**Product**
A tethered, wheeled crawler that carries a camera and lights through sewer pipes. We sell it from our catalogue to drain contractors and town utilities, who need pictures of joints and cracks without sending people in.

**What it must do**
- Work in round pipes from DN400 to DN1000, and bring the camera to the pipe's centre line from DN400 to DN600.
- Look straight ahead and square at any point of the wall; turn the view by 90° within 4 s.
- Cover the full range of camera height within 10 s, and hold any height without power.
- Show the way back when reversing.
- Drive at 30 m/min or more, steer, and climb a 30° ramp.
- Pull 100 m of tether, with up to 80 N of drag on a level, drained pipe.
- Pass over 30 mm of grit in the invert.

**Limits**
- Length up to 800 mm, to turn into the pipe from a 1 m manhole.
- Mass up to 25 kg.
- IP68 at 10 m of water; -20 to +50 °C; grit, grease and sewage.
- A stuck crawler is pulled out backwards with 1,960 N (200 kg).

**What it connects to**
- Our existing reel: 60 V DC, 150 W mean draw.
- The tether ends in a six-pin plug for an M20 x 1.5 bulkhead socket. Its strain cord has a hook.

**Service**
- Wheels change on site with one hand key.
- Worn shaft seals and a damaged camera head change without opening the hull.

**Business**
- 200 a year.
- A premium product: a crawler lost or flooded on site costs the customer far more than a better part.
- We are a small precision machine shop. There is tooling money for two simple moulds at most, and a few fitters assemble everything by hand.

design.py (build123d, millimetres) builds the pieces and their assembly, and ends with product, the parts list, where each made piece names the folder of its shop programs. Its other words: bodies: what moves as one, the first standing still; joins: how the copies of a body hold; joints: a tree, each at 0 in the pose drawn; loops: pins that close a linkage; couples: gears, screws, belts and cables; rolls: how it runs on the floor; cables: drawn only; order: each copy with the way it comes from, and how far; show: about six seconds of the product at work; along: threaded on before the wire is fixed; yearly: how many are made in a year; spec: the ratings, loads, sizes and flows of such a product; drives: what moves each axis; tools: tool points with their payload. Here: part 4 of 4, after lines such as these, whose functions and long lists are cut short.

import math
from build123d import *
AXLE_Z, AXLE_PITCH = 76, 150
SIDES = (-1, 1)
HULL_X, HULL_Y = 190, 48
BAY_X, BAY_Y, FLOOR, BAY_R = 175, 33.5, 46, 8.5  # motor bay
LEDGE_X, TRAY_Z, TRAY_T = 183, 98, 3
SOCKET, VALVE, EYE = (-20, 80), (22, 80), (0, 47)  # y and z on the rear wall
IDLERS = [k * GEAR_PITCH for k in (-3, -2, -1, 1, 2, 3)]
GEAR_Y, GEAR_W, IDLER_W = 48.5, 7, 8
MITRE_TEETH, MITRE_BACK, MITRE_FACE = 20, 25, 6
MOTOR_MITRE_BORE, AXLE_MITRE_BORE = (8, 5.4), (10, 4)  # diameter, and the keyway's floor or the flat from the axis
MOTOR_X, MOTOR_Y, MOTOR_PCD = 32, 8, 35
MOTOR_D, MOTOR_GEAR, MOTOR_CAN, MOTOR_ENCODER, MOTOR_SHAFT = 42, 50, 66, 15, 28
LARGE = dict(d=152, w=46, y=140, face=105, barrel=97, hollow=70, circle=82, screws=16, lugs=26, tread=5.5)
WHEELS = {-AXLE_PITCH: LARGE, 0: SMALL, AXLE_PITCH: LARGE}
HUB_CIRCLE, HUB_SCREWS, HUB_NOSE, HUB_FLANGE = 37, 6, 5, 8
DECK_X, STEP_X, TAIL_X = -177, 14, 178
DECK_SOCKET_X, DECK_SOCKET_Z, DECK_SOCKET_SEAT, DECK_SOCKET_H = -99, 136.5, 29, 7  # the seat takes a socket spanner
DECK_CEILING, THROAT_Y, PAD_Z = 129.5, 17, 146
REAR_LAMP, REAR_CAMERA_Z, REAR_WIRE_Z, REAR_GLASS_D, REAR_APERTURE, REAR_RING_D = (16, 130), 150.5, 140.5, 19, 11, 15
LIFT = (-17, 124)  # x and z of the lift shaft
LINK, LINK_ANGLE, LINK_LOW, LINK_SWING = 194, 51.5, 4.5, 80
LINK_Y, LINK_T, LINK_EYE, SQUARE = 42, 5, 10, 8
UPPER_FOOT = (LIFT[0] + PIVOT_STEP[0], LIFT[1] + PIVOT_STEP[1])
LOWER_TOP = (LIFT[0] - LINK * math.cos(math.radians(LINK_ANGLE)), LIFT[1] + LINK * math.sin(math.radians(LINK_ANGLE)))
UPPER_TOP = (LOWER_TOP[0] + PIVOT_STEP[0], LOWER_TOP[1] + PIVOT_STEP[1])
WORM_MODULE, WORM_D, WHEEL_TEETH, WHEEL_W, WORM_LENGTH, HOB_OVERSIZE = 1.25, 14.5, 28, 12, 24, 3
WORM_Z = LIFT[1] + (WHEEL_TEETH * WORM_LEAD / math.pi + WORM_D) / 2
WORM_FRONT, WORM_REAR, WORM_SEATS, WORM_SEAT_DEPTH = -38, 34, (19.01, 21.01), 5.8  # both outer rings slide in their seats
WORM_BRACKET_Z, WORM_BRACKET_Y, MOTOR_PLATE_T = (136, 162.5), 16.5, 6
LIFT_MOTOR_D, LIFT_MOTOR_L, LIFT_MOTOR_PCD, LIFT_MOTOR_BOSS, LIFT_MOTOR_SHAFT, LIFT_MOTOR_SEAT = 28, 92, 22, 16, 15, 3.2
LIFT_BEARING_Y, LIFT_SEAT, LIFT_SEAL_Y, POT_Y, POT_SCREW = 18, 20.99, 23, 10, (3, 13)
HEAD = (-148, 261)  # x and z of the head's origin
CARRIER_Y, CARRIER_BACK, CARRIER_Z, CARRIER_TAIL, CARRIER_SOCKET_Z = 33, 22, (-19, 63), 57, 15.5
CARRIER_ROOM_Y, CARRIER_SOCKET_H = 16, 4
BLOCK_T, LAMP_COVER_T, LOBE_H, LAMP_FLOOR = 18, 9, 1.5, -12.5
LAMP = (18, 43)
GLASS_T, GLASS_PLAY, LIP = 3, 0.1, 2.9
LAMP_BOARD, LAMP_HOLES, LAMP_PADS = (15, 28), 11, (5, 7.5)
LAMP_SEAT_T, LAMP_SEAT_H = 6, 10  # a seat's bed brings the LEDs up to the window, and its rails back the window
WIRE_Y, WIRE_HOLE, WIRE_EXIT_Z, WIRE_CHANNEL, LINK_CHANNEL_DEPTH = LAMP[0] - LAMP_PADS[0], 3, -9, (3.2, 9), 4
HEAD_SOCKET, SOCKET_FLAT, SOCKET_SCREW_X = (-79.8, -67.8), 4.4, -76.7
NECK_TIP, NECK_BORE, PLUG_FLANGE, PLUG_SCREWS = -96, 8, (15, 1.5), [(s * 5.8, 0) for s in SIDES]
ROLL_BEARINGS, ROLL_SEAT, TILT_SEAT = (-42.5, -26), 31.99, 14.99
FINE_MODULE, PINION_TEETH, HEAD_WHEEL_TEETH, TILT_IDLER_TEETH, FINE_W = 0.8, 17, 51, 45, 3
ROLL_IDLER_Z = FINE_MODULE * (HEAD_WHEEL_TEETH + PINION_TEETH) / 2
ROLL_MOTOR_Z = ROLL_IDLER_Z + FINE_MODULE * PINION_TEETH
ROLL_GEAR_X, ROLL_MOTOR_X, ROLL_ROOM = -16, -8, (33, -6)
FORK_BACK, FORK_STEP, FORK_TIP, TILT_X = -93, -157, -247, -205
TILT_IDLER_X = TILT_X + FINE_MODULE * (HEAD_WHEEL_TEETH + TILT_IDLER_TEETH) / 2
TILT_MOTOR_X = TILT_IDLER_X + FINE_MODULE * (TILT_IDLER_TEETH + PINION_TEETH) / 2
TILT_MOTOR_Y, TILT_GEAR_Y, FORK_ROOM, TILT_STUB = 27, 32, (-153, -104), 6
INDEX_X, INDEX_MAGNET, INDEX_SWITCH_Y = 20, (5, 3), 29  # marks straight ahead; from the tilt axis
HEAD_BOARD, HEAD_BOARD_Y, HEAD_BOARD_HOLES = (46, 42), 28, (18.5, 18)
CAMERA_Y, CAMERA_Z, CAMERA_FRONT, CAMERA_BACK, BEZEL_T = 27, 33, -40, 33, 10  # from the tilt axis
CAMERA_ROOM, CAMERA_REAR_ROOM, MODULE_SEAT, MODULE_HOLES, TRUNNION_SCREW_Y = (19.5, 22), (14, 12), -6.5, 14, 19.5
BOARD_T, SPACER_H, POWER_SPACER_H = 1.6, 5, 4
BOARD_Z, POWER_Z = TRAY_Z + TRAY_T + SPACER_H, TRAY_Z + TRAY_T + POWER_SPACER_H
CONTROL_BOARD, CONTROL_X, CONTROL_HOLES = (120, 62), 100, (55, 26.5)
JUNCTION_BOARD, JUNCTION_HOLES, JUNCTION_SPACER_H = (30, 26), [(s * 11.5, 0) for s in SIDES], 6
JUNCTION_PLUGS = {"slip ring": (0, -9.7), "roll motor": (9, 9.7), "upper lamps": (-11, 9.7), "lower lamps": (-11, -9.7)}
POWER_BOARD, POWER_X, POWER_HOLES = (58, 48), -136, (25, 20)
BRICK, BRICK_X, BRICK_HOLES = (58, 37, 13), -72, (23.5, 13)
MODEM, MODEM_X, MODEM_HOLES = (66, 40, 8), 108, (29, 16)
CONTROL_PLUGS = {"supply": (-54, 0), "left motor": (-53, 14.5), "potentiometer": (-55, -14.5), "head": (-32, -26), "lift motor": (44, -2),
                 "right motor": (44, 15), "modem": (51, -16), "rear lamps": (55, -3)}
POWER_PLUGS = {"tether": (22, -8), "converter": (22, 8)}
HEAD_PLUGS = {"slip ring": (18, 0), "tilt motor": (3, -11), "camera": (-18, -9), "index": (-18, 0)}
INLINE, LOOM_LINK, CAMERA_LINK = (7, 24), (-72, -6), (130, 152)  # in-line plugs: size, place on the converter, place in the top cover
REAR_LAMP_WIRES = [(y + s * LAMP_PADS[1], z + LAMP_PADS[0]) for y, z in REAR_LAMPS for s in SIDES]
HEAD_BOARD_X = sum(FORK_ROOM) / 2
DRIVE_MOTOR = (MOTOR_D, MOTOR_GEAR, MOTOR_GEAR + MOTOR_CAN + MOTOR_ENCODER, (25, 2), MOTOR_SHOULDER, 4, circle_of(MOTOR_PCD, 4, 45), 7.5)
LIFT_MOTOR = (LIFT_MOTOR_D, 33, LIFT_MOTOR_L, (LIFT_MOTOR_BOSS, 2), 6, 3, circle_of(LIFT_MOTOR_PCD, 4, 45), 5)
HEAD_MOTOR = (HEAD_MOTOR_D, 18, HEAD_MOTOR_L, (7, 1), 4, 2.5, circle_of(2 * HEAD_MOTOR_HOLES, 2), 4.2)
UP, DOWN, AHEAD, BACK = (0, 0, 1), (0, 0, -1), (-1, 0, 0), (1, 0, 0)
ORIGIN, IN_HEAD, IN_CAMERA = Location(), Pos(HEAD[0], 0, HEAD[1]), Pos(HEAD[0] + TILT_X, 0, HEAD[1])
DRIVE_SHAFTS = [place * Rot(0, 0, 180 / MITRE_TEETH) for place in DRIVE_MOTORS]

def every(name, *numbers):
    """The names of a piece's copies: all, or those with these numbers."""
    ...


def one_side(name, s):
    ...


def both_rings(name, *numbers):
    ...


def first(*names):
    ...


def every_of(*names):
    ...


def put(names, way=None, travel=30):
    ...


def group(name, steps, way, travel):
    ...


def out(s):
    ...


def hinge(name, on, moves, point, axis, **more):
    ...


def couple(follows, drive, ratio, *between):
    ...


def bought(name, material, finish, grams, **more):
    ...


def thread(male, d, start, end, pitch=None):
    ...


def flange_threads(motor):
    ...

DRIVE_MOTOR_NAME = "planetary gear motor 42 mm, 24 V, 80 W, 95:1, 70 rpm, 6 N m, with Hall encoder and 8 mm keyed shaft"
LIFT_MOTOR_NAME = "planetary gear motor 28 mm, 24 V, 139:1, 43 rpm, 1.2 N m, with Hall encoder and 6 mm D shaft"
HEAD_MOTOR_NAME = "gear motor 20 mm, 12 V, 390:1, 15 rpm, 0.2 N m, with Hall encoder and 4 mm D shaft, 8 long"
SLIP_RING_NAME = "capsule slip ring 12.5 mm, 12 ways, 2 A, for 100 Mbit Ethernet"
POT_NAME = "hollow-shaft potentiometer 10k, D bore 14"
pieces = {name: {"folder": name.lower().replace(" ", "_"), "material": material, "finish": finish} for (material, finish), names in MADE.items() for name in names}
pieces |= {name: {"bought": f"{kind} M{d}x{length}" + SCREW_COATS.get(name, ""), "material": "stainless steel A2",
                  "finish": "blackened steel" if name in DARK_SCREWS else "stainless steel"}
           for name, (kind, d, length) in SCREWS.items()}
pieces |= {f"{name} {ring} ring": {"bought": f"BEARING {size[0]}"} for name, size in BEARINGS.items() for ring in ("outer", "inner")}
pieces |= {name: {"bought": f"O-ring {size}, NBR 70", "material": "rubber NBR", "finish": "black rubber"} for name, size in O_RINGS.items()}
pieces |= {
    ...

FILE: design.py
    "Loom connector": bought("keyed micro circular plug and socket, 7 mm, 12 ways, 3 A, in a self-adhesive holder", "plastic", "black plastic", 2.5),
    "Rear camera connector": bought("keyed micro circular plug and socket, 7 mm, 6 ways, 3 A, in a self-adhesive holder", "plastic", "black plastic", 2.5),
    "Cross pin": bought("slotted spring pin ISO 8752 4 x 24, heavy duty, stainless", "stainless steel", "stainless steel", 1.4),
    "Cable clip": bought("self-adhesive flat cable clip, 16 wide", "PA6", "white plastic", 0.4),
    "Gas label": bought("self-adhesive steel label 104 x 18 x 0.5, engraved and filled black: Not explosion-proof. Never use in explosion zones. "
                        "Test for gas first. Vent and monitor gas while it runs. At any alarm press stop on the reel.", "stainless steel 304", "stainless steel", 7),
    "Wheel washer": {"bought": "ISO7089 M6", "material": "stainless steel A2", "finish": "stainless steel"},
    **{name: bought("large washer ISO7093 M5, 15 x 1, A2", "stainless steel A2", "stainless steel", 1.2) for name in ("Pivot washer", "Link washer")},
    **{f"{shaft} seal": bought("pressure shaft seal 12 x 22 x 6, type BABSL, 10 bar, nbr, stainless spring", "rubber NBR", "black rubber", 3.6) for shaft in ("Axle", "Lift")},
    **{f"{shaft} gas seal": bought("rotary shaft seal 12 x 22 x 4, type A, nbr", "rubber NBR", "black rubber", 2.4) for shaft in ("Axle", "Lift")},
    "Roll seal": bought("pressure shaft seal 22 x 35 x 6, type BABSL, 10 bar, nbr, stainless spring", "rubber NBR", "black rubber", 7),
    "Roll gas seal": bought("rotary shaft seal 22 x 35 x 5, type A, nbr", "rubber NBR", "black rubber", 6),
    "Axle key": bought("feather key with round ends, DIN 6885, 4 x 4 x 10", "steel C45", "steel", 1.1),
    "Motor key": bought("feather key with round ends, DIN 6885, 3 x 3 x 12", "steel C45", "steel", 0.8),
    "Spindle circlip": bought("shaft circlip DIN 471 20 x 1.2, groove 19 x 1.3", "spring steel", "blackened steel", 1.3, flexible=True),
    "Pivot bush": bought("flanged plain bush 8 x 10 x 6, flange 15, plastic", "plastic", "dark grey plastic", 0.4),
    "Board spacer": bought("spacer sleeve 3.2 x 6 x 5, aluminium", "aluminium", "aluminium", 0.3),
    "Junction spacer": bought("spacer sleeve 2.2 x 4 x 6, aluminium", "aluminium", "aluminium", 0.15),
    "Power board spacer": bought("spacer sleeve 3.2 x 6 x 4, aluminium", "aluminium", "aluminium", 0.2),
    **{name: bought(f"mitre bevel gear, module 1.5, 20 teeth, case-hardened, {bore}", "case-hardening steel 16MnCr5", "blackened steel", grams,
                    threads=[thread(False, 4, (reach, 0, 4 - MITRE_BACK), (11, 0, 4 - MITRE_BACK))])
       for name, bore, reach, grams in (("Mitre gear", "bore 8 with keyway 3", MOTOR_MITRE_BORE[1], 38), ("Axle mitre gear", "D bore 10", AXLE_MITRE_BORE[1], 35))},
    "Drive motor": bought(DRIVE_MOTOR_NAME, "steel", "zinc steel", 720, threads=flange_threads(DRIVE_MOTOR)),
    "Drive motor shaft": bought(DRIVE_MOTOR_NAME, "steel C45", "steel", 15),
    "Lift motor": bought(LIFT_MOTOR_NAME, "steel", "zinc steel", 220, threads=flange_threads(LIFT_MOTOR)),
    "Lift motor shaft": bought(LIFT_MOTOR_NAME, "steel C45", "steel", 5),
    "Head motor": bought(HEAD_MOTOR_NAME, "steel", "zinc steel", 50, threads=flange_threads(HEAD_MOTOR)),
    "Head motor shaft": bought(HEAD_MOTOR_NAME, "steel C45", "steel", 1.5),
    "Potentiometer": bought(POT_NAME, "plastic", "blue plastic", 5), "Potentiometer rotor": bought(POT_NAME, "plastic", "white plastic", 1),
    "Slip ring": bought(SLIP_RING_NAME, "plastic", "black plastic", 8), "Slip ring rotor": bought(SLIP_RING_NAME, "plastic", "black plastic", 2),
    "Deck socket": bought("sealed bulkhead socket M16 x 1.5 with O-ring and lead, 12 ways, 3 A, IP68", "stainless steel", "stainless steel", 22,
                          threads=[thread(True, 16, (0, 0, 0), (0, 0, -7)), thread(True, 16, (0, 0, DECK_SOCKET_H + 5), (0, 0, DECK_SOCKET_H))]),
    "Deck plug": bought("sealed cable plug with coupling nut M16 x 1.5, 12 ways, 3 A, IP68, moulded on the coiled cable", "stainless steel", "stainless steel", 14,
                        threads=[thread(False, 16, (0, 0, 0), (0, 0, 5))]),
    "Head valve": bought("gas fill valve M8 x 1 with O-ring and cap, stainless", "stainless steel", "stainless steel", 7, threads=[thread(True, 8, (0, 0, 0), (0, 0, -7))]),
    "Head desiccant": bought("molecular sieve pack 2 g, self-adhesive", "plastic", "white plastic", 2.5),
    "Carrier socket": bought("shell of a two-piece M12 socket, M12 x 1.5 with O-ring, IP68", "stainless steel", "stainless steel", 10,
                             threads=[thread(True, 12, (0, 0, 0), (0, 0, -7)), thread(True, 12, (0, 0, CARRIER_SOCKET_H + 6), (0, 0, CARRIER_SOCKET_H), 1)]),
    "Carrier insert": bought("insert of a two-piece M12 socket, A-coded, 12 ways, 1.5 A, with solder pins and seal", "plastic", "black plastic", 2),
    "Carrier plug": bought("sealed cable plug M12, A-coded, 12 ways, 1.5 A, IP68, moulded on the coiled cable", "plastic", "black plastic", 8,
                           threads=[thread(False, 12, (0, 0, 0), (0, 0, 6), 1)]),
    "Tether socket": bought("sealed bulkhead connector M20 x 1.5 with O-ring, 6 pins, 250 V, 10 A, IP68", "stainless steel", "stainless steel", 60,
                            threads=[thread(True, 20, (0, 0, 0), (0, 0, -14))]),
    "Fill valve": bought("gas fill valve M10 with O-ring and cap, stainless", "stainless steel", "stainless steel", 20, threads=[thread(True, 10, (0, 0, 0), (0, 0, -12))]),
    "Tow eye": bought("eye bolt DIN580 M10, 230 kg, stainless A2", "stainless steel A2", "stainless steel", 93, threads=[thread(True, 10, (0, 0, 0), (0, 0, -16.5))]),
    "Converter": bought("quarter-brick DC-DC converter, 36 to 75 V in, 24 V 10 A out, with base plate", "aluminium", "dark grey plastic", 85),
    "Modem": bought("power-line modem with three-port Ethernet switch and CAN bridge, 12 V 3 W", "plastic", "dark grey plastic", 30),
    "Desiccant": bought("silica gel pack 10 g, self-adhesive", "plastic", "white plastic", 11),
    "Front camera": bought("network camera module 5 MP with zoom lens, 12 V 3 W", "plastic", "black plastic", 55),
    "Rear camera": bought("network camera module 5 MP with wide-angle lens, 12 V 1 W", "plastic", "black plastic", 6),
    "Camera window": bought("sapphire window 44 x 3", "glass", "clear", 18), "Rear camera window": bought("sapphire window 19 x 3", "glass", "clear", 3.4),
    "Lamp window": bought("toughened glass window 20 x 29 x 3, corners R8", "glass", "clear", 3.9),
}

bodies, joints, couples, joins = {"frame": ["Hull-1"]}, [], [], []
chassis, wheels_on, rolling = [put("Hull-1")], [], []
FORWARD = (0, -1, 0)  # the wheels' axis: a positive turn drives ahead

for n, (s, side) in enumerate(zip(SIDES, ("left", "right")), 1):
    cover, inward = f"Side cover-{n}", out(-s)
    axles = [f"Axle-{2 * n - 1}", f"Drive axle-{n}", f"Axle-{2 * n}"]
    axle_joints = [f"{side} front wheel", f"{side} drive", f"{side} rear wheel"]
    numbers, idlers = range(3 * n - 2, 3 * n + 1), range(6 * n - 5, 6 * n + 1)
    chassis.append(put(one_side("Idler pin", s) + one_side("Side dowel", s), out(s), 15))
    for i, (k, axle, name, (x, size)) in enumerate(zip(numbers, axles, axle_joints, WHEELS.items())):
        j = 2 * n - 1 + i // 2 if size is LARGE else n
        big, long = ("Large", "Long") if size is LARGE else ("Small", "Short")
        wheel_rim, wheel_tyre, ring = (f"{big} {part}-{j}" for part in ("rim", "tyre", "bead ring"))
        wheel_hub, screw = f"{long} hub-{j}", f"{long} wheel screw-{j}"
        done = sum(w["screws"] for w in (list(WHEELS.values()) * 2)[:k - 1])
        bead_screws = every("Bead screw")[done:done + size["screws"]]
        hub_screws = every("Hub screw")[HUB_SCREWS * (k - 1):HUB_SCREWS * k]
        races = [f"{where} axle bearing inner ring-{k}" for where in ("Inner", "Outer")]
        bodies[name] = [axle, f"Axle gear-{k}", f"Axle key-{k}", f"Cross pin-{k}", *races, wheel_rim, wheel_tyre, ring, wheel_hub, screw, f"Wheel washer-{k}",
                        *bead_screws, *hub_screws]
        joints.append(hinge(name, "frame", name, (x, s * GEAR_Y, AXLE_Z), FORWARD))
        joins += [[race, axle, "press"] for race in races] + [[f"Cross pin-{k}", axle, "press"]]
        joins.append([wheel_tyre, wheel_rim, "press"])  # stretched on by hand, keyed by its ribs and clamped by the bead ring
        joins += [[f"Axle seal-{k}", cover, "press"], [f"Axle gas seal-{k}", cover, "press"]]
        chassis += group(name + " axle", [put(axle), put(f"Axle key-{k}", BACK, 8), put(f"Axle gear-{k}", inward, 45),
                                          put(both_rings("Inner axle bearing", k), inward, 30), put(both_rings("Outer axle bearing", k), out(s), 45)], out(s), 40)
        wheels_on += [put(f"Cross pin-{k}", BACK, 20),
                      *group(name + " with tyre", [put(wheel_rim), put(wheel_hub, inward, 45), put(hub_screws, out(s), 25), put(wheel_tyre, inward, 75),
                                                   put(ring, inward, 30), put(bead_screws, inward, 12)], out(s), 45),
                      put(f"Wheel washer-{k}", out(s), 10), put(screw, out(s), 55)]
        rolling += [[name, wheel_tyre]] * (size is LARGE)  # the small wheels hang clear of a level floor
    for k, x in zip(idlers, IDLERS):
        name = f"{side} idler {k - 6 * (n - 1)}"
        bodies[name] = [f"Idler-{k}", f"Idler bearing outer ring-{k}"]
        joints.append(hinge(name, "frame", name, (x, s * GEAR_Y, AXLE_Z), FORWARD))
        joins += [[*bodies[name], "press"], [f"Idler bearing inner ring-{k}", f"Idler pin-{k}", "press"], [f"Idler pin-{k}", "Hull-1", "press"]]
        chassis += group(name, [put(f"Idler-{k}"), put(both_rings("Idler bearing", k), inward, 10)], out(s), 55)
    train = [(axle_joints[i // 4], f"Axle gear-{numbers[i // 4]}") if i % 4 == 0 else (f"{side} idler {i - i // 4}", f"Idler-{idlers[i - i // 4 - 1]}") for i in range(9)]
    for run in (train[4::-1], train[4:]):
        couples += [couple(driven[0], driver[0], -1, driven[1], driver[1]) for driver, driven in zip(run, run[1:])]
    bodies[f"{side} drive"] += [f"Axle mitre gear-{n}", f"Mitre set screw-{n}"]
    bodies[f"{side} motor shaft"] = [f"Drive motor shaft-{n}", f"Mitre gear-{n}", f"Motor key-{n}", f"Mitre shim-{n}", f"Mitre set screw-{n + 2}",
                                     f"Steady bearing inner ring-{n}"]
    # Slipped on flush with the shaft's end and bonded with medium-strength anaerobic retaining compound, so that no pressing force goes through the gearhead
    joins.append([f"Steady bearing inner ring-{n}", f"Drive motor shaft-{n}", "glue"])
    joints.append(hinge(f"{side} motor shaft", "frame", f"{side} motor shaft", (s * MOTOR_X, s * MOTOR_Y, AXLE_Z), BACK))
    couples.append(couple(f"{side} motor shaft", f"{side} drive", 1, f"Mitre gear-{n}", f"Axle mitre gear-{n}"))
    joins += [[dowel, "Hull-1", "press"] for dowel in one_side("Side dowel", s)]
    chassis += [*group(side + " cover", [put(cover), put(one_side("Axle shim", s), inward, 22), put(f"Side O-ring-{n}", inward, 5)], out(s), 55),
                put(one_side("Side cover screw", s) + one_side("Side flange screw", s), out(s), 25),
                put(one_side("Axle gas seal", s), out(s), 35), put(one_side("Axle seal", s), out(s), 30),
                *group(side + " mitre", [put(f"Axle mitre gear-{n}"), put(f"Mitre set screw-{n}", BACK, 10)], UP, 0)[:1],
                {"put": [f"@{side} mitre"], "path": [[0, -s * 16, 0], [0, 0, 50]]}]

chassis += [put(first("Modem", "Desiccant"), UP, 65), put(every("Modem screw"), UP, 65), put(every("Cover dowel"), UP, 10), put("Steady-1", UP, 60)]
for n, s in enumerate(SIDES, 1):
    front, keyway = (-s, 0, 0), (DRIVE_SHAFTS[n - 1] * Pos(1, 0, 0)).position - DRIVE_SHAFTS[n - 1].position
    chassis += [{"group": f"drive motor {n}", "steps": [
                    put(f"Motor bracket-{n}"), put([f"Drive motor-{n}", f"Drive motor shaft-{n}"], (s, 0, 0), 45), put(one_side("Drive motor screw", s), front, 20),
                    put(f"Mitre shim-{n}", front, 25), put(f"Motor key-{n}", keyway, 5), put(f"Mitre gear-{n}", front, 25), put(f"Mitre set screw-{n + 2}", keyway, 10),
                    put(both_rings("Steady bearing", n), front, 8)]},
                {"put": [f"@drive motor {n}"], "path": [[s * 8, 0, 0], [0, 0, 65]]}, put(one_side("Bracket screw", s), UP, 70)]
chassis += [
    put(every("Steady screw"), UP, 70), put(first("Tether socket", "Fill valve", "Tow eye"), BACK, 25), put("Nose block-1", AHEAD, 10), put(every("Nose screw"), AHEAD, 30),
    *group("tray", [put("Tray-1"), put("Heat spreader-1", UP, 5), put(every("Spreader screw"), DOWN, 10), put("Gap pad-1", UP, 5)], UP, 15),
    put(every("Tray screw"), UP, 15), put(every_of("Board spacer", "Power board spacer", "Converter", "Cable clip"), UP, 15),
    put(first("Control board", "Power board", "Loom connector"), UP, 15),
    put(every_of("Board screw", "Converter screw"), UP, 25), put("Hull O-ring-1", UP, 15)]

top_cover = [
    put("Top cover-1"), put(every_of("Top plate", "Gas label", "Deck socket", "Buffer"), UP, 40), put("Rear camera connector-1", DOWN, 55),
    *group("lift drive", [
        put("Worm bracket-1"),
        *group("worm", [put("Worm-1"), put(both_rings("Worm front bearing"), AHEAD, 10), put(both_rings("Worm rear bearing"), BACK, 10)], BACK, 80),
        put("Worm shim-1", BACK, 5),
        *group("lift motor", [put("Motor plate-1"), put(first("Lift motor", "Lift motor shaft"), BACK, 20), put(every("Lift motor screw"), AHEAD, 20)], BACK, 20),
        put(every("Motor plate screw"), BACK, 15), put(first("Potentiometer", "Potentiometer rotor"), DOWN, 15),
        put("Potentiometer screw-1", DOWN, 12)], DOWN, 65),
    put(every("Worm bracket screw"), DOWN, 50), put("Worm wheel-1", DOWN, 45),
    *group("lift shaft", [put("Lift shaft-1"), put("Tolerance ring-1", out(1), 60)], out(-1), 100),
    *(put(names, out(s), 35) for n, s in enumerate(SIDES, 1) for names in (both_rings("Lift bearing", n), f"Lift gas seal-{n}", f"Lift seal-{n}")),
    put(every("Lamp seat", 5, 6), BACK, 15), put(every("Lamp board", 5, 6) + first("Rear camera"), BACK, 15), put(every_of("Rear lamp screw", "Rear camera screw"), BACK, 20),
    *group("rear lamp house", [put("Rear lamp house-1"), put(every("Lamp O-ring", 5, 6) + first("Rear window O-ring"), AHEAD, 18),
                               put(every("Lamp window", 5, 6) + first("Rear camera window"), AHEAD, 18), put(first("Rear window circlip", "Lamp house O-ring"), AHEAD, 14)], BACK, 20),
    put(every("Lamp house screw"), BACK, 25)]

camera = [put("Camera box-1"), put("Head desiccant-1", AHEAD, 60), put("Index magnet-1", out(1), 5), put("Front camera-1", AHEAD, 40), put(every("Camera screw"), AHEAD, 40), put("Bezel O-ring-1", AHEAD, 5),
          *group("bezel", [put("Bezel-1"), put("Camera window O-ring-1", BACK, 8), put("Camera window-1", BACK, 8)], AHEAD, 10), put(every("Bezel screw"), AHEAD, 18)]


def trunnion_in(pin, n, s):
    """The bearing is pressed into its sleeve at the bench, by its outer ring; the sleeve and then the trunnion are pushed in by hand."""
    sleeve = [put(f"Tilt sleeve-{n}"), put(f"Tilt seal-{n}", out(s), 10), put(f"Sleeve O-ring-{n}", out(-s), 8), put(both_rings("Tilt bearing", n), out(s), 6)]
    return group(f"tilt sleeve {n}", sleeve, out(s), 15) + group(pin.lower(), [put(pin + "-1"), put(f"Trunnion O-ring-{n}", out(-s), 5)], out(s), 28)


fork = [put("Fork-1"), put("Index switch-1", out(1), 10),
        put(["Head motor-2", "Head motor shaft-2"], out(1), 75), put(every("Tilt motor screw"), out(-1), 12), put("Pinion-2", out(-1), 8),
        put("Spindle O-ring-1", BACK, 5), *group("neck", [put("Neck-1"), put("Head plug-1", AHEAD, 25), put(every("Head plug screw"), AHEAD, 10)], BACK, 10),
        put(every("Spindle screw"), BACK, 20),
        *group("camera", camera, AHEAD, 80), *trunnion_in("Gear trunnion", 1, -1), *trunnion_in("Hollow trunnion", 2, 1), put(every("Trunnion set screw"), DOWN, 32),
        *(put(name, out(-1), 8) for name in first("Tilt wheel", "Tilt clutch plate", "Tilt clutch spring", "Tilt clutch nut", "Tilt idler")),
        put("Head board-1", out(1), 12), put(every("Head board screw"), out(1), 15),
        *(put(one_side(name, s), out(s), 10) for s in SIDES for name in ("Fork O-ring", "Fork cover", "Fork cover screw"))]
lamp_cover = [put("Lamp cover-1"), put(every("Lamp O-ring", 1, 2, 3, 4), BACK, 12), put(every("Lamp window", 1, 2, 3, 4), BACK, 12), put("Collar O-ring-1", AHEAD, 6),
              *group("collar", [put("Collar-1"), put(both_rings("Roll bearing", 2), BACK, 10), put(both_rings("Roll bearing", 1), AHEAD, 22),
                                put("Roll gas seal-1", AHEAD, 15), put("Roll seal-1", AHEAD, 10)], AHEAD, 12),
              put(every("Collar screw"), AHEAD, 12), put("Spindle-1", AHEAD, 50), put("Neck O-ring-1", AHEAD, 8),
              *(put(name, BACK, 15) for name in (*first("Spindle circlip", "Roll clutch plate", "Roll wheel"), "Roll clutch plate-2", *every_of("Roll clutch spring", "Roll clutch nut")))]
head = [put("Light block-1"), put(first("Roll idler pin") + every("Head dowel", 3, 4), AHEAD, 15), put(every("Head dowel", 1, 2), BACK, 10),
        put(["Head motor-1", "Head motor shaft-1"], BACK, 20), put(every("Roll motor screw"), AHEAD, 15),
        put("Pinion-1", AHEAD, 8), put("Roll idler-1", AHEAD, 8), put(first("Slip ring", "Slip ring rotor"), BACK, 30), put(every("Slip ring screw"), BACK, 10),
        put(first("Rotor sleeve") + every("Lamp seat", 1, 2, 3, 4), AHEAD, 10), put(every("Lamp board", 1, 2, 3, 4), AHEAD, 10), put(every("Lamp screw"), AHEAD, 20),
        put("Wire cover-1", AHEAD, 10), put(every("Wire cover screw"), AHEAD, 12), put(every("Junction spacer"), BACK, 10),
        *group("junction board", [put("Junction board-1"), put("Carrier insert-1", BACK, 5)], BACK, 10), put(every("Junction screw"), BACK, 15),
        *group("carrier", [put("Carrier-1"), put("Carrier O-ring-1", AHEAD, 5), put(first("Carrier socket", "Head valve"), BACK, 40)], BACK, 45), put(every("Carrier screw"), AHEAD, 30),
        put("Light block O-ring-1", AHEAD, 5), *group("lamp cover", lamp_cover, AHEAD, 25),
        put(every("Lamp cover screw"), AHEAD, 20), put("Head socket-1", AHEAD, 15), put("Socket set screw-1", out(1), 8), *group("fork", fork, AHEAD, 30),
        put("Neck screw-1", out(1), 12), put("Neck screw-2", DOWN, 12),
        put(every("Pivot sleeve", 2, 3), out(-1), 8), put(every("Pivot sleeve", 5, 6), out(1), 8)]


def link_on(kind, n, s):
    bushes = every("Pivot bush", 3 * n - 1) if kind == "Lower" else every("Pivot bush", 3 * n - 2, 3 * n)
    return group(f"{kind.lower()} link {n}", [put(f"{kind} link-{n}"), put(bushes, out(-s), 8)], out(s), 10)


order = [*chassis, *group("top cover", top_cover, UP, 30), put(every("Cover screw"), DOWN, 80),
         *(put([f"Shaft spacer-{n}", f"Pivot sleeve-{3 * n - 2}"], out(s), 20) for n, s in enumerate(SIDES, 1)),
         *link_on("Lower", 1, -1), put("Link washer-1", out(-1), 5), put("Link screw-1", out(-1), 12), *group("head", head, out(1), 10),
         *link_on("Upper", 1, -1), *link_on("Lower", 2, 1), *link_on("Upper", 2, 1), put("Link washer-2", out(1), 5), put("Link screw-2", out(1), 12),
         *(put(one_side(name, s), out(s), 28) for s in SIDES for name in ("Pivot washer", "Pivot screw")),
         put("Deck plug-1", UP, 8), put("Carrier plug-1", BACK, 8), put("Loop-1", AHEAD, 20), put(every("Lug plate"), AHEAD, 15),
         *(put(one_side("Loop screw", s), out(s), 18) for s in SIDES), *wheels_on]

bodies |= {
    "lower links": every_of("Lower link", "Lift shaft", "Worm wheel", "Tolerance ring", "Lift bearing inner ring", "Shaft spacer", "Link washer",
                            "Link screw", "Potentiometer rotor") + every("Pivot bush", 2, 5),
    "left upper link": ["Upper link-1", *every("Pivot bush", 1, 3)], "right upper link": ["Upper link-2", *every("Pivot bush", 4, 6)],
    "worm": first("Worm", "Lift motor shaft", "Worm front bearing inner ring", "Worm rear bearing inner ring"),
    "carrier": every_of("Carrier", "Light block", "Lamp cover", "Carrier O-ring", "Light block O-ring", "Collar O-ring", "Carrier socket", "Carrier screw", "Lamp screw",
                        "Lamp cover screw", "Collar", "Collar screw", "Roll seal", "Roll bearing outer ring", "Roll motor screw", "Roll idler pin", "Slip ring",
                        "Slip ring screw", "Roll gas seal", "Head valve", "Head dowel", "Junction board", "Junction spacer", "Junction screw", "Carrier insert",
                        "Carrier plug", "Wire cover", "Wire cover screw") + first("Head motor")
               + [copy for name in ("Lamp seat", "Lamp board", "Lamp window", "Lamp O-ring") for copy in every(name, 1, 2, 3, 4)]
               + [copy for name in ("Pivot sleeve", "Pivot washer", "Pivot screw") for copy in every(name, 2, 3, 5, 6)],
    "roll pinion": first("Pinion", "Head motor shaft"), "roll idler": first("Roll idler"),
    "fork": every_of("Fork", "Spindle", "Spindle circlip", "Roll wheel", "Spindle O-ring", "Spindle screw", "Roll bearing inner ring", "Slip ring rotor",
                     "Fork cover", "Fork O-ring", "Fork cover screw", "Tilt motor screw", "Head board", "Head board screw", "Tilt bearing outer ring",
                     "Roll clutch plate", "Roll clutch spring", "Roll clutch nut", "Neck", "Neck screw", "Neck O-ring", "Rotor sleeve", "Tilt sleeve", "Tilt seal",
                     "Sleeve O-ring", "Index switch", "Head socket", "Socket set screw", "Head plug", "Head plug screw")
            + ["Head motor-2"],
    "tilt pinion": ["Pinion-2", "Head motor shaft-2"], "tilt idler": first("Tilt idler"),
    "camera": every_of("Camera box", "Bezel", "Bezel O-ring", "Bezel screw", "Camera window", "Front camera", "Camera screw", "Gear trunnion", "Hollow trunnion",
                       "Trunnion set screw", "Tilt wheel", "Tilt bearing inner ring", "Tilt clutch spring", "Tilt clutch nut", "Trunnion O-ring", "Head desiccant",
                       "Index magnet", "Tilt clutch plate", "Camera window O-ring")}


def mid(spot, y=0):
    return [spot[0], y, spot[1]]


def in_head(x, y, z):
    return [HEAD[0] + x, y, HEAD[1] + z]


ACROSS, LINK_MID = (0, 1, 0), LINK_Y + LINK_T / 2

joints += [
    hinge("lift", "frame", "lower links", mid(LIFT), ACROSS, range=[LINK_LOW - LINK_ANGLE, LINK_LOW + LINK_SWING - LINK_ANGLE]),
    hinge("carrier pivot", "lower links", "carrier", mid(LOWER_TOP), ACROSS),
    *(hinge(f"{side} upper link", "frame", f"{side} upper link", mid(UPPER_FOOT, s * LINK_MID), ACROSS) for s, side in zip(SIDES, ("left", "right"))),
    hinge("worm", "frame", "worm", (LIFT[0], 0, WORM_Z), BACK),
    hinge("head roll", "carrier", "fork", in_head(ROLL_BEARINGS[1], 0, 0), BACK),
    hinge("roll idler", "carrier", "roll idler", in_head(ROLL_GEAR_X, 0, ROLL_IDLER_Z), BACK),
    hinge("roll pinion", "carrier", "roll pinion", in_head(ROLL_GEAR_X, 0, ROLL_MOTOR_Z), BACK),
    hinge("camera tilt", "fork", "camera", in_head(TILT_X, 0, 0), ACROSS, range=[-90, 90]),
    hinge("tilt idler", "fork", "tilt idler", in_head(TILT_IDLER_X, -TILT_GEAR_Y, 0), ACROSS),
    hinge("tilt pinion", "fork", "tilt pinion", in_head(TILT_MOTOR_X, -TILT_GEAR_Y, 0), ACROSS)]
couples += [
    couple("worm", "lift", -WHEEL_TEETH, "Worm-1", "Worm wheel-1"),
    couple("roll idler", "head roll", -HEAD_WHEEL_TEETH / PINION_TEETH, "Roll idler-1", "Roll wheel-1"), couple("roll pinion", "roll idler", -1, "Pinion-1", "Roll idler-1"),
    couple("tilt idler", "camera tilt", -HEAD_WHEEL_TEETH / TILT_IDLER_TEETH, "Tilt idler-1", "Tilt wheel-1"),
    couple("tilt pinion", "tilt idler", -TILT_IDLER_TEETH / PINION_TEETH, "Pinion-2", "Tilt idler-1")]
# Bearing bores, seals, bushes and pins are drawn at their nominal size; they grip by the tolerance that they are sold with
for names, seat in (
        (every_of("Lift bearing outer ring", "Lift seal", "Lift gas seal"), "Top cover-1"), (every("Cover dowel"), "Hull-1"),
        (every_of("Lift bearing inner ring", "Potentiometer rotor", "Tolerance ring"), "Lift shaft-1"), (first("Worm wheel"), "Tolerance ring-1"),
        (first("Worm front bearing inner ring", "Worm rear bearing inner ring"), "Worm-1"), (every("Pivot bush", 2), "Lower link-1"), (every("Pivot bush", 5), "Lower link-2"),
        (every("Pivot bush", 1, 3), "Upper link-1"), (every("Pivot bush", 4, 6), "Upper link-2"), (every_of("Roll bearing outer ring", "Roll seal", "Roll gas seal"), "Collar-1"),
        (first("Rotor sleeve"), "Spindle-1"), (first("Slip ring rotor"), "Rotor sleeve-1"), (every_of("Roll idler pin", "Head dowel"), "Light block-1"),
        (first("Tilt bearing outer ring"), "Tilt sleeve-1"), (["Tilt bearing outer ring-2"], "Tilt sleeve-2")):
    joins += [[name, seat, "press"] for name in names]
joins.append(["Carrier insert-1", "Junction board-1", "solder"])
# A dab of sealant keeps each axle shim in its cover; flats drive the pinions, and the glue only keeps them on
for names, seat in (
        (first("Top plate", "Gas label"), "Top cover-1"), (first("Desiccant"), "Hull-1"), (first("Gap pad"), "Heat spreader-1"), (first("Head desiccant", "Index magnet"), "Camera box-1"),
        (first("Index switch"), "Fork-1"), (first("Loom connector"), "Converter-1"), (first("Rear camera connector"), "Top cover-1"),
        (["Pinion-1"], "Head motor shaft-1"), (["Pinion-2"], "Head motor shaft-2"), (every("Cable clip"), "Tray-1"),
        (one_side("Axle shim", -1), "Side cover-1"), (one_side("Axle shim", 1), "Side cover-2")):
    joins += [[name, seat, "glue"] for name in names]


def lead(d, colour, body, *corners, frame=ORIGIN):
    """A cable that runs straight from corner to corner, with bends of 3.4 diameters' radius or more."""
    corners = [(frame * Pos(corner)).position for corner in corners]
    ways = [(b - a).normalized() for a, b in zip(corners, corners[1:])]
    points = [(corners[0], ways[0])]
    for corner, into, away in zip(corners[1:], ways, ways[1:]):
        half = math.radians(into.get_angle(away)) / 2
        reach = max(3.4 * d * math.tan(half), 1)
        rise = reach * math.tan(half / 2)
        points += [(corner - into * reach, into), (corner + (away - into).normalized() * rise, (into + away).normalized()), (corner + away * reach, away)]
    points.append((corners[-1], ways[-1]))
    points = [point for point, after in zip(points, points[1:]) if (after[0] - point[0]).dot(point[1]) > 0.2] + points[-1:]
    return {"d": d, "finish": colour + " plastic", "through": [[body, [round(v, 2) for v in spot], [round(v, 3) for v in way]] for spot, way in points]}


def twin(d, apart, body, *corners):
    """A red and a black wire side by side."""
    return [lead(d, colour, body, *((x, y + s * apart / 2, z) for x, y, z in corners)) for s, colour in zip(SIDES, ("red", "black"))]


def power(name):
    """The last two corners of a lead that comes down into a plug of the power board."""
    u, v = POWER_PLUGS[name]
    return (POWER_X + u, v, DECK_LANE), (POWER_X + u, v, POWER_Z + BOARD_T + PLUG_HEIGHTS["supply"])


def control(name, high, aside=0):
    u, v = CONTROL_PLUGS[name]
    return (CONTROL_X + u, v + aside, high), (CONTROL_X + u, v + aside, BOARD_Z + BOARD_T + PLUG_HEIGHTS.get(name, 8))


def junction(name, aside=0):
    """Where a wire enters a plug at the junction board's upper or lower edge."""
    u, v = JUNCTION_PLUGS[name]
    return JUNCTION_LANE, u + aside, CARRIER_SOCKET_Z + math.copysign(JUNCTION_BOARD[1] / 2, v)


def lamp_wire(colour, *corners):
    return lead(0.8, colour, "carrier", *corners, frame=IN_HEAD)


def upper_lamp_wires():
    """Straight back through the light block; link and return cross over the roll motor."""
    near, far, over = LAMP[1] - LAMP_PADS[1], LAMP[1] + LAMP_PADS[1], 55
    return [lamp_wire("red", (LAMP_UNDER, -WIRE_Y, near), (JUNCTION_LANE, -WIRE_Y, near), junction("upper lamps", -0.5)),
            lamp_wire("white", (LAMP_UNDER, -WIRE_Y, far), (3, -WIRE_Y, far), (3, -6, over), (3, 6, over), (3, WIRE_Y, far), (LAMP_UNDER, WIRE_Y, far)),
            lamp_wire("black", (LAMP_UNDER, WIRE_Y, near), (6, WIRE_Y, near), (6, WIRE_Y, over), (6, -12, over), (JUNCTION_LANE + 1.5, -12, 38), junction("upper lamps", 0.5))]


def lower_lamp_wires():
    """Along the bottom of their channels."""
    near, far, deep, shallow = LAMP_PADS[1] - LAMP[1], -LAMP_PADS[1] - LAMP[1], LAMP_FLOOR + WIRE_CHANNEL[1] - 1.2, LAMP_FLOOR + LINK_CHANNEL_DEPTH - 1
    left, right = ([(LAMP_UNDER, s * WIRE_Y, near), (deep, s * WIRE_Y, near), (deep, s * WIRE_Y, WIRE_EXIT_Z)] for s in SIDES)
    return [lamp_wire("black", *left, (JUNCTION_LANE, -WIRE_Y, WIRE_EXIT_Z), junction("lower lamps", -0.5)),
            lamp_wire("white", (LAMP_UNDER, -WIRE_Y, far), (shallow, -WIRE_Y, far), (shallow, WIRE_Y, far), (LAMP_UNDER, WIRE_Y, far)),
            lamp_wire("red", *right, (12.5, WIRE_Y, WIRE_EXIT_Z), (12.5, -10.5, WIRE_EXIT_Z), junction("lower lamps", 0.5))]


def coiled_cable():
    """Wound on 27 mm, with a plug at each end; its upper turn swings with the links."""
    foot, plug = (DECK_SOCKET_X, 0, DECK_SOCKET_Z + DECK_SOCKET_H + 11), in_head(CARRIER_BACK + CARRIER_SOCKET_H + 13, 0, CARRIER_SOCKET_Z)
    through = [["frame", list(foot), list(UP)], ["frame", [DECK_SOCKET_X - 1, -1, foot[2] + 7], [-0.2, -0.3, 1]]]
    for k in range(1, 12):
        turn, z = math.radians(180 + 90 * k), COIL_Z + COIL_PITCH * k / 4
        spot = [COIL_X + COIL_LEAN * (z - COIL_Z) + COIL_R * math.cos(turn), COIL_R * math.sin(turn), z]
        through.append(["frame" if k < 8 else "lower links", spot, [-math.sin(turn), math.cos(turn), COIL_PITCH / (2 * math.pi * COIL_R)]])
    return {"d": 6.5, "finish": "black rubber", "through": through[:-1] + [["carrier", [plug[0] + 13, 5, plug[2] - 4], [-1, -0.5, 0.45]], ["carrier", plug, list(AHEAD)]]}


COIL_X, COIL_Z, COIL_R, COIL_PITCH, COIL_LEAN = -97, 164, 13.5, 31.5, 0.1
LANE, PLUG_LANE, BRICK_TOP, MODEM_TOP = TRAY_Z + TRAY_T + 2.4, 132, TRAY_Z + TRAY_T + BRICK[2], FLOOR + MODEM[2]
LOW_LANE, DECK_LANE = LANE - 1.2, DECK_CEILING - 0.9  # under the control board, and under the deck
PLUG_HEIGHTS = {"supply": 16.5, "left motor": 10, "right motor": 10, "head": 9.8}  # where the wires end in JST VH, Micro-Fit and JST XH; the others are JST PH
INLET, REAR_UNDER, LAMP_UNDER, JUNCTION_LANE = HULL_X - 14, TAIL_X + LAMP_SEAT_T, LAMP_FLOOR - LAMP_SEAT_T, JUNCTION_SPACER_H + BOARD_T + 1.5
MOTOR_END = MOTOR_X + MOTOR_GEAR + MOTOR_CAN + MOTOR_ENCODER / 2
SLIP_PLUG, TILT_PLUG, CAMERA_PLUG, INDEX_PLUG = ((HEAD_BOARD_X + u, v) for u, v in HEAD_PLUGS.values())
LOOM_FRONT, LOOM_BACK = ((LOOM_LINK[0] + s * INLINE[1] / 2, LOOM_LINK[1], BRICK_TOP + 4) for s in SIDES)
CAMERA_LINK_FRONT, CAMERA_LINK_BACK = ((CAMERA_LINK[0] + s * INLINE[1] / 2, BAY_Y - 4, CAMERA_LINK[1]) for s in SIDES)

# Supply rails
#   60 V, 5 A    from the reel's battery by the tether (two cores each way); the stop button on the reel cuts it, and with it every drive
#   24 V, 10 A   from the converter, behind the power board's fuse, diode and filter: drive and lift bridges, lamp drivers
#   12 V, 2 A    made on the control board: modem, cameras, head board, roll and tilt motors
#   3.3 V        made on the control board and on the head board: controllers, encoders, potentiometer, sensors
# Drivers and inputs
#   drive motors (3.5 A, limited to 6.5 A) and their encoders: a DRV8873 bridge each on the control board, two 0.75 mm2 wires and a four-core
#   encoder lead each; the controller keeps what the two draw from the 24 V rail under 8 A
#   lift motor (0.6 A, limited to 0.95 A) and its encoder: DRV8871 on the control board; the worm is its brake; the potentiometer, on the
#   shaft behind the clutch, gives its angle and its limits
#   roll and tilt motors (0.3 A, limited to 0.5 A) and their encoders: DRV8848 on the head board; the roll motor's lead comes through the slip ring,
#   and its encoder takes 12 V from the coiled cable; after power-up or a slip the tilt homes on the index switch, the roll on the horizon
#   lamps: three strings of four LEDs, each on a 0.7 A driver of the control board; the two front strings run in the coiled cable
#   cameras: Ethernet to the modem, the front one by slip ring and coiled cable; the modem talks to the reel on the tether's third pair
#   pressure, temperature and tilt sensors sit on the control board and on the head board; a watchdog opens all bridges when the CAN link falls silent
# Hull and head each hold dry nitrogen at 0.5 bar, from a valve of their own; a fall of pressure warns of a leak
# The modem's leads are plugged before the tray goes on. Each lead of the top cover has a loop, so that it is plugged with the cover 80 mm above the hull
# The junction board joins the coiled cable's twelve cores to slip ring, roll motor and lamps; their leads are plugged before the carrier goes on
# The head's socket is drawn up the spindle's bore with a spare plug and locked there; the head board's lead has a loop, so that it is plugged outside the fork
# A lead is drawn as one bundle; a board's plug is crimped on after it is threaded
cables = [
    coiled_cable(),
    *twin(1.6, 4, "frame", (INLET, *SOCKET), (160, *SOCKET), (116, -20, LOW_LANE), (30, -20, LOW_LANE), (8, -20, LANE), (-31, -20, LANE), (-40, -22.5, LANE), (-52, -22.5, LANE),
          (-66, -22.5, 122), (-88, -12, DECK_LANE), *power("tether")),
    *twin(1.6, 4, "frame", (BRICK_X - 16, 10, BRICK_TOP), (BRICK_X - 16, 10, DECK_LANE), *power("converter")),
    *twin(2.2, 2.4, "frame", (BRICK_X + 15, 8, BRICK_TOP), (BRICK_X + 15, 8, 123), (-41, 13.7, 123), (-41, 13.7, LANE), (4, 13.7, LANE), (16, 0, LANE), (29, 0, LANE),
          (29, 0, PLUG_LANE), *control("supply", PLUG_LANE)),
    *twin(1.6, 1.8, "frame", (12 - MOTOR_END, 14, AXLE_Z), (12 - MOTOR_END, 22, AXLE_Z), (-125, 22, AXLE_Z), (-62, 22, LANE), (4, 22, LANE), (17, 12, LANE + 0.6),
          (25, 12, PLUG_LANE), *control("left motor", PLUG_LANE, -2.5)),
    lead(2, "grey", "frame", (-MOTOR_END, 10.5, AXLE_Z), (-MOTOR_END, 25.5, AXLE_Z), (-125, 25.5, AXLE_Z), (-62, 25.5, LANE), (6, 25.5, LANE), (19, 15.5, LANE + 0.6),
         (26, 15.5, PLUG_LANE), *control("left motor", PLUG_LANE, 1)),
    *twin(1.6, 1.8, "frame", (MOTOR_END + 5, 10, 94.5), (165, 11, 99), (165, 12, PLUG_LANE), *control("right motor", PLUG_LANE, -2.5)),
    lead(2, "grey", "frame", (MOTOR_END + 5, 14, 93.5), (165, 14.5, 99), (165, 16, PLUG_LANE), *control("right motor", PLUG_LANE, 1)),
    lead(2.5, "grey", "frame", (WORM_REAR + MOTOR_PLATE_T + LIFT_MOTOR_L, -2, WORM_Z), (143, -2, WORM_Z), (143, -24, WORM_Z), (90, -24, WORM_Z), (90, -24, 128),
         *control("lift motor", 128)),
    lead(1.5, "grey", "frame", (LIFT[0] + 13, POT_Y + 3, LIFT[1]), (8, POT_Y + 3, LIFT[1]), (16, -9, LIFT[1]), (85, -9, LIFT[1]), (85, -20, LIFT[1]), *control("potentiometer", LIFT[1])),
    lead(3, "black", "frame", (DECK_SOCKET_X, 0, DECK_CEILING), (DECK_SOCKET_X, 0, 119), (-80, 18, 121), (-40, 18, 127), (-40, LOOM_BACK[1], 121), LOOM_BACK),
    lead(2.5, "black", "frame", LOOM_FRONT, (-94, *LOOM_FRONT[1:]), (-94, -24.5, 118), (-52, -24.5, 118), (-41, -26, LANE + 0.2), (-30, -26.5, LANE), (24, -26.5, LANE),
         (34, -26, 128), *control("head", 128)),
    lead(2, "blue", "frame", LOOM_FRONT, (-93, *LOOM_FRONT[1:]), (-93, 21, 117), (-48, 21, 117), (-40, 19, LANE), (-30, 17, LANE), (10, 17, LANE), (38, 19, LOW_LANE),
         (62, -16.5, LOW_LANE), (88, -16.5, LOW_LANE), (88, -17, MODEM_TOP)),
    lead(2, "blue", "frame", (INLET, SOCKET[0], SOCKET[1] - 4), (128, SOCKET[0], SOCKET[1] - 4), (128, -18, MODEM_TOP)),
    lead(2, "grey", "frame", (MODEM_X + 10, -17, MODEM_TOP), (MODEM_X + 10, -17, 68), (165, -16, 68), (165, -16, 124), *control("modem", 124)),
    lead(1.9, "blue", "frame", (MODEM_X + 2, -17, MODEM_TOP), (MODEM_X + 2, -17, 64), (170, -14, 64), (170, -8, 96), (163, -6, 108), (163, 4, 138), (148, 24, 138), (80, 24, 138),
         (80, *CAMERA_LINK_FRONT[1:]), CAMERA_LINK_FRONT),
    lead(1.5, "blue", "frame", CAMERA_LINK_BACK, (154, *CAMERA_LINK_BACK[1:]), (158, 0, REAR_WIRE_Z), (TAIL_X + 5.2, 0, REAR_WIRE_Z), (TAIL_X + 5.2, 0, REAR_CAMERA_Z - 4.3)),
    *(lead(1, colour, "frame", *reversed(control("rear lamps", 122, s)), (105, 6 + s, 123), (105, 6 + s, 131), (140, 6 + s, 131), (156, *hole), (REAR_UNDER, *hole))
      for s, colour, hole in zip(SIDES, ("red", "black"), REAR_LAMP_WIRES[::3])),
    lead(1, "white", "frame", *((x, *REAR_LAMP_WIRES[k]) for x, k in ((REAR_UNDER, 1), (166.5, 1), (166.5, 2), (REAR_UNDER, 2)))),
    *(lead(0.8, colour, "carrier", (1.5, y, 0), (4.3, y, 0), (4.3, y, -8), (10, y, -8), junction("slip ring", y), frame=IN_HEAD)
      for y, colour in zip((k - 5.5 for k in range(12)), ["grey"] * 4 + ["blue"] * 4 + ["black", "red", "grey", "grey"])),
    lead(1.6, "grey", "carrier", (37, 0, ROLL_MOTOR_Z + 8.8), (37, 0, 55.3), (JUNCTION_LANE, 0, 55.3), (JUNCTION_LANE, 12.5, 50), (JUNCTION_LANE, 12.5, 35), junction("roll motor"),
         frame=IN_HEAD),
    *upper_lamp_wires(), *lower_lamp_wires(),
    lead(3, "grey", "fork", (-27, 0, 0), (-38, 0, 2.5), (-57, 0, -2.5), (HEAD_SOCKET[1], 0, 0), frame=IN_HEAD),
    *(lead(1.8, colour, "fork", *((x, y, 1.8 * s) for x, y in ((NECK_TIP - PLUG_FLANGE[1], 0), (SLIP_PLUG[0], 0), (SLIP_PLUG[0], -20), (-123.5, -20), (-123.5, 12), (SLIP_PLUG[0], 12),
                                                                (SLIP_PLUG[0], HEAD_BOARD_Y - 3))), frame=IN_HEAD) for s, colour in zip(SIDES, ("grey", "blue"))),
    lead(1.6, "grey", "fork", (TILT_MOTOR_X + 9.5, 8, 0), (TILT_PLUG[0], 8, 0), (TILT_PLUG[0], 16, TILT_PLUG[1]), (TILT_PLUG[0], HEAD_BOARD_Y - 3, TILT_PLUG[1]), frame=IN_HEAD),
    lead(1.2, "grey", "fork", (INDEX_PLUG[0], HEAD_BOARD_Y + 3.5, 0), (-149, HEAD_BOARD_Y + 3.8, 0), (-155, 33, 0), (-182, 33, 0), (TILT_X + INDEX_X, INDEX_SWITCH_Y + 1.5, 0), frame=IN_HEAD),
    lead(1.9, "blue", "fork", (CAMERA_PLUG[0], HEAD_BOARD_Y + 3.5, CAMERA_PLUG[1]), (-156, 34.3, CAMERA_PLUG[1]), (-176, 34.3, CAMERA_PLUG[1]), (-192, 34.3, 0), (TILT_X, 34.3, 0),
         (TILT_X, 8, 0), (TILT_X + MODULE_SEAT + 3, 0, 0), frame=IN_HEAD)]
for point in cables[-1]["through"][-4:]:
    point[0] = "camera"

product = {
    "name": "Six-wheel sewer pipe inspection crawler robot",
    "yearly": 200,
    "pieces": pieces, "bodies": bodies, "joins": joins, "joints": joints, "couples": couples, "cables": cables, "order": order,
    "loops": [{"between": [f"{side} upper link", "carrier"], "at": mid(UPPER_TOP, s * LINK_MID), "axis": list(ACROSS)} for s, side in zip(SIDES, ("left", "right"))],
    "rolls": {"along": list(AHEAD), "wheels": rolling, "driven_by": "left front wheel"},  # each side has its own motor and the crawler steers by skidding
    "drives": [
        *({"joint": f"{side} drive", "by": [f"Drive motor-{n}", f"Drive motor shaft-{n}"], "rated": 5.7, "peak": 10.5, "speed": 420} for n, side in enumerate(("left", "right"), 1)),
        {"joint": "lift", "by": first("Lift motor", "Lift motor shaft"), "rated": 10, "peak": 16, "speed": 9.2,  # worm 28:1, 32% efficient; its wheel slips at the peak
         "brake": True},  # no brake unit: the worm locks itself
        {"joint": "head roll", "by": first("Head motor", "Head motor shaft"), "rated": 0.55, "peak": 1, "speed": 30},
        {"joint": "camera tilt", "by": ["Head motor-2", "Head motor shaft-2"], "rated": 0.55, "peak": 1, "speed": 30}],
    "tools": [{"on": "Camera window-1", "at": in_head(TILT_X + CAMERA_FRONT - GLASS_T, 0, 0), "payload_kg": 0}],  # the head is the only load
    "show": [{"move": {"lift": -42}, "seconds": 1}, {"light": True, "seconds": 0.2}, {"move": {"left drive": 270, "right drive": 270}, "seconds": 1.2}, {"move": {"lift": 25}, "seconds": 1.2},
             {"move": {"camera tilt": 80}, "seconds": 0.7}, {"move": {"head roll": 360}, "seconds": 1.8}, {"move": {"camera tilt": -45}, "seconds": 0.7},
             {"move": {"camera tilt": 0, "lift": 0}, "seconds": 0.7}],
    "spec": {"grams": 20000,
             "volts": 60, "watts": 150,  # mean draw; 260 W at most
             "ip": 68, "depth_m": 10, "celsius": [-20, 50], "use": "outdoor, wet",
             "loads": [{"on": "Tow eye-1", "newtons": 1960, "way": list(BACK)}]},
}
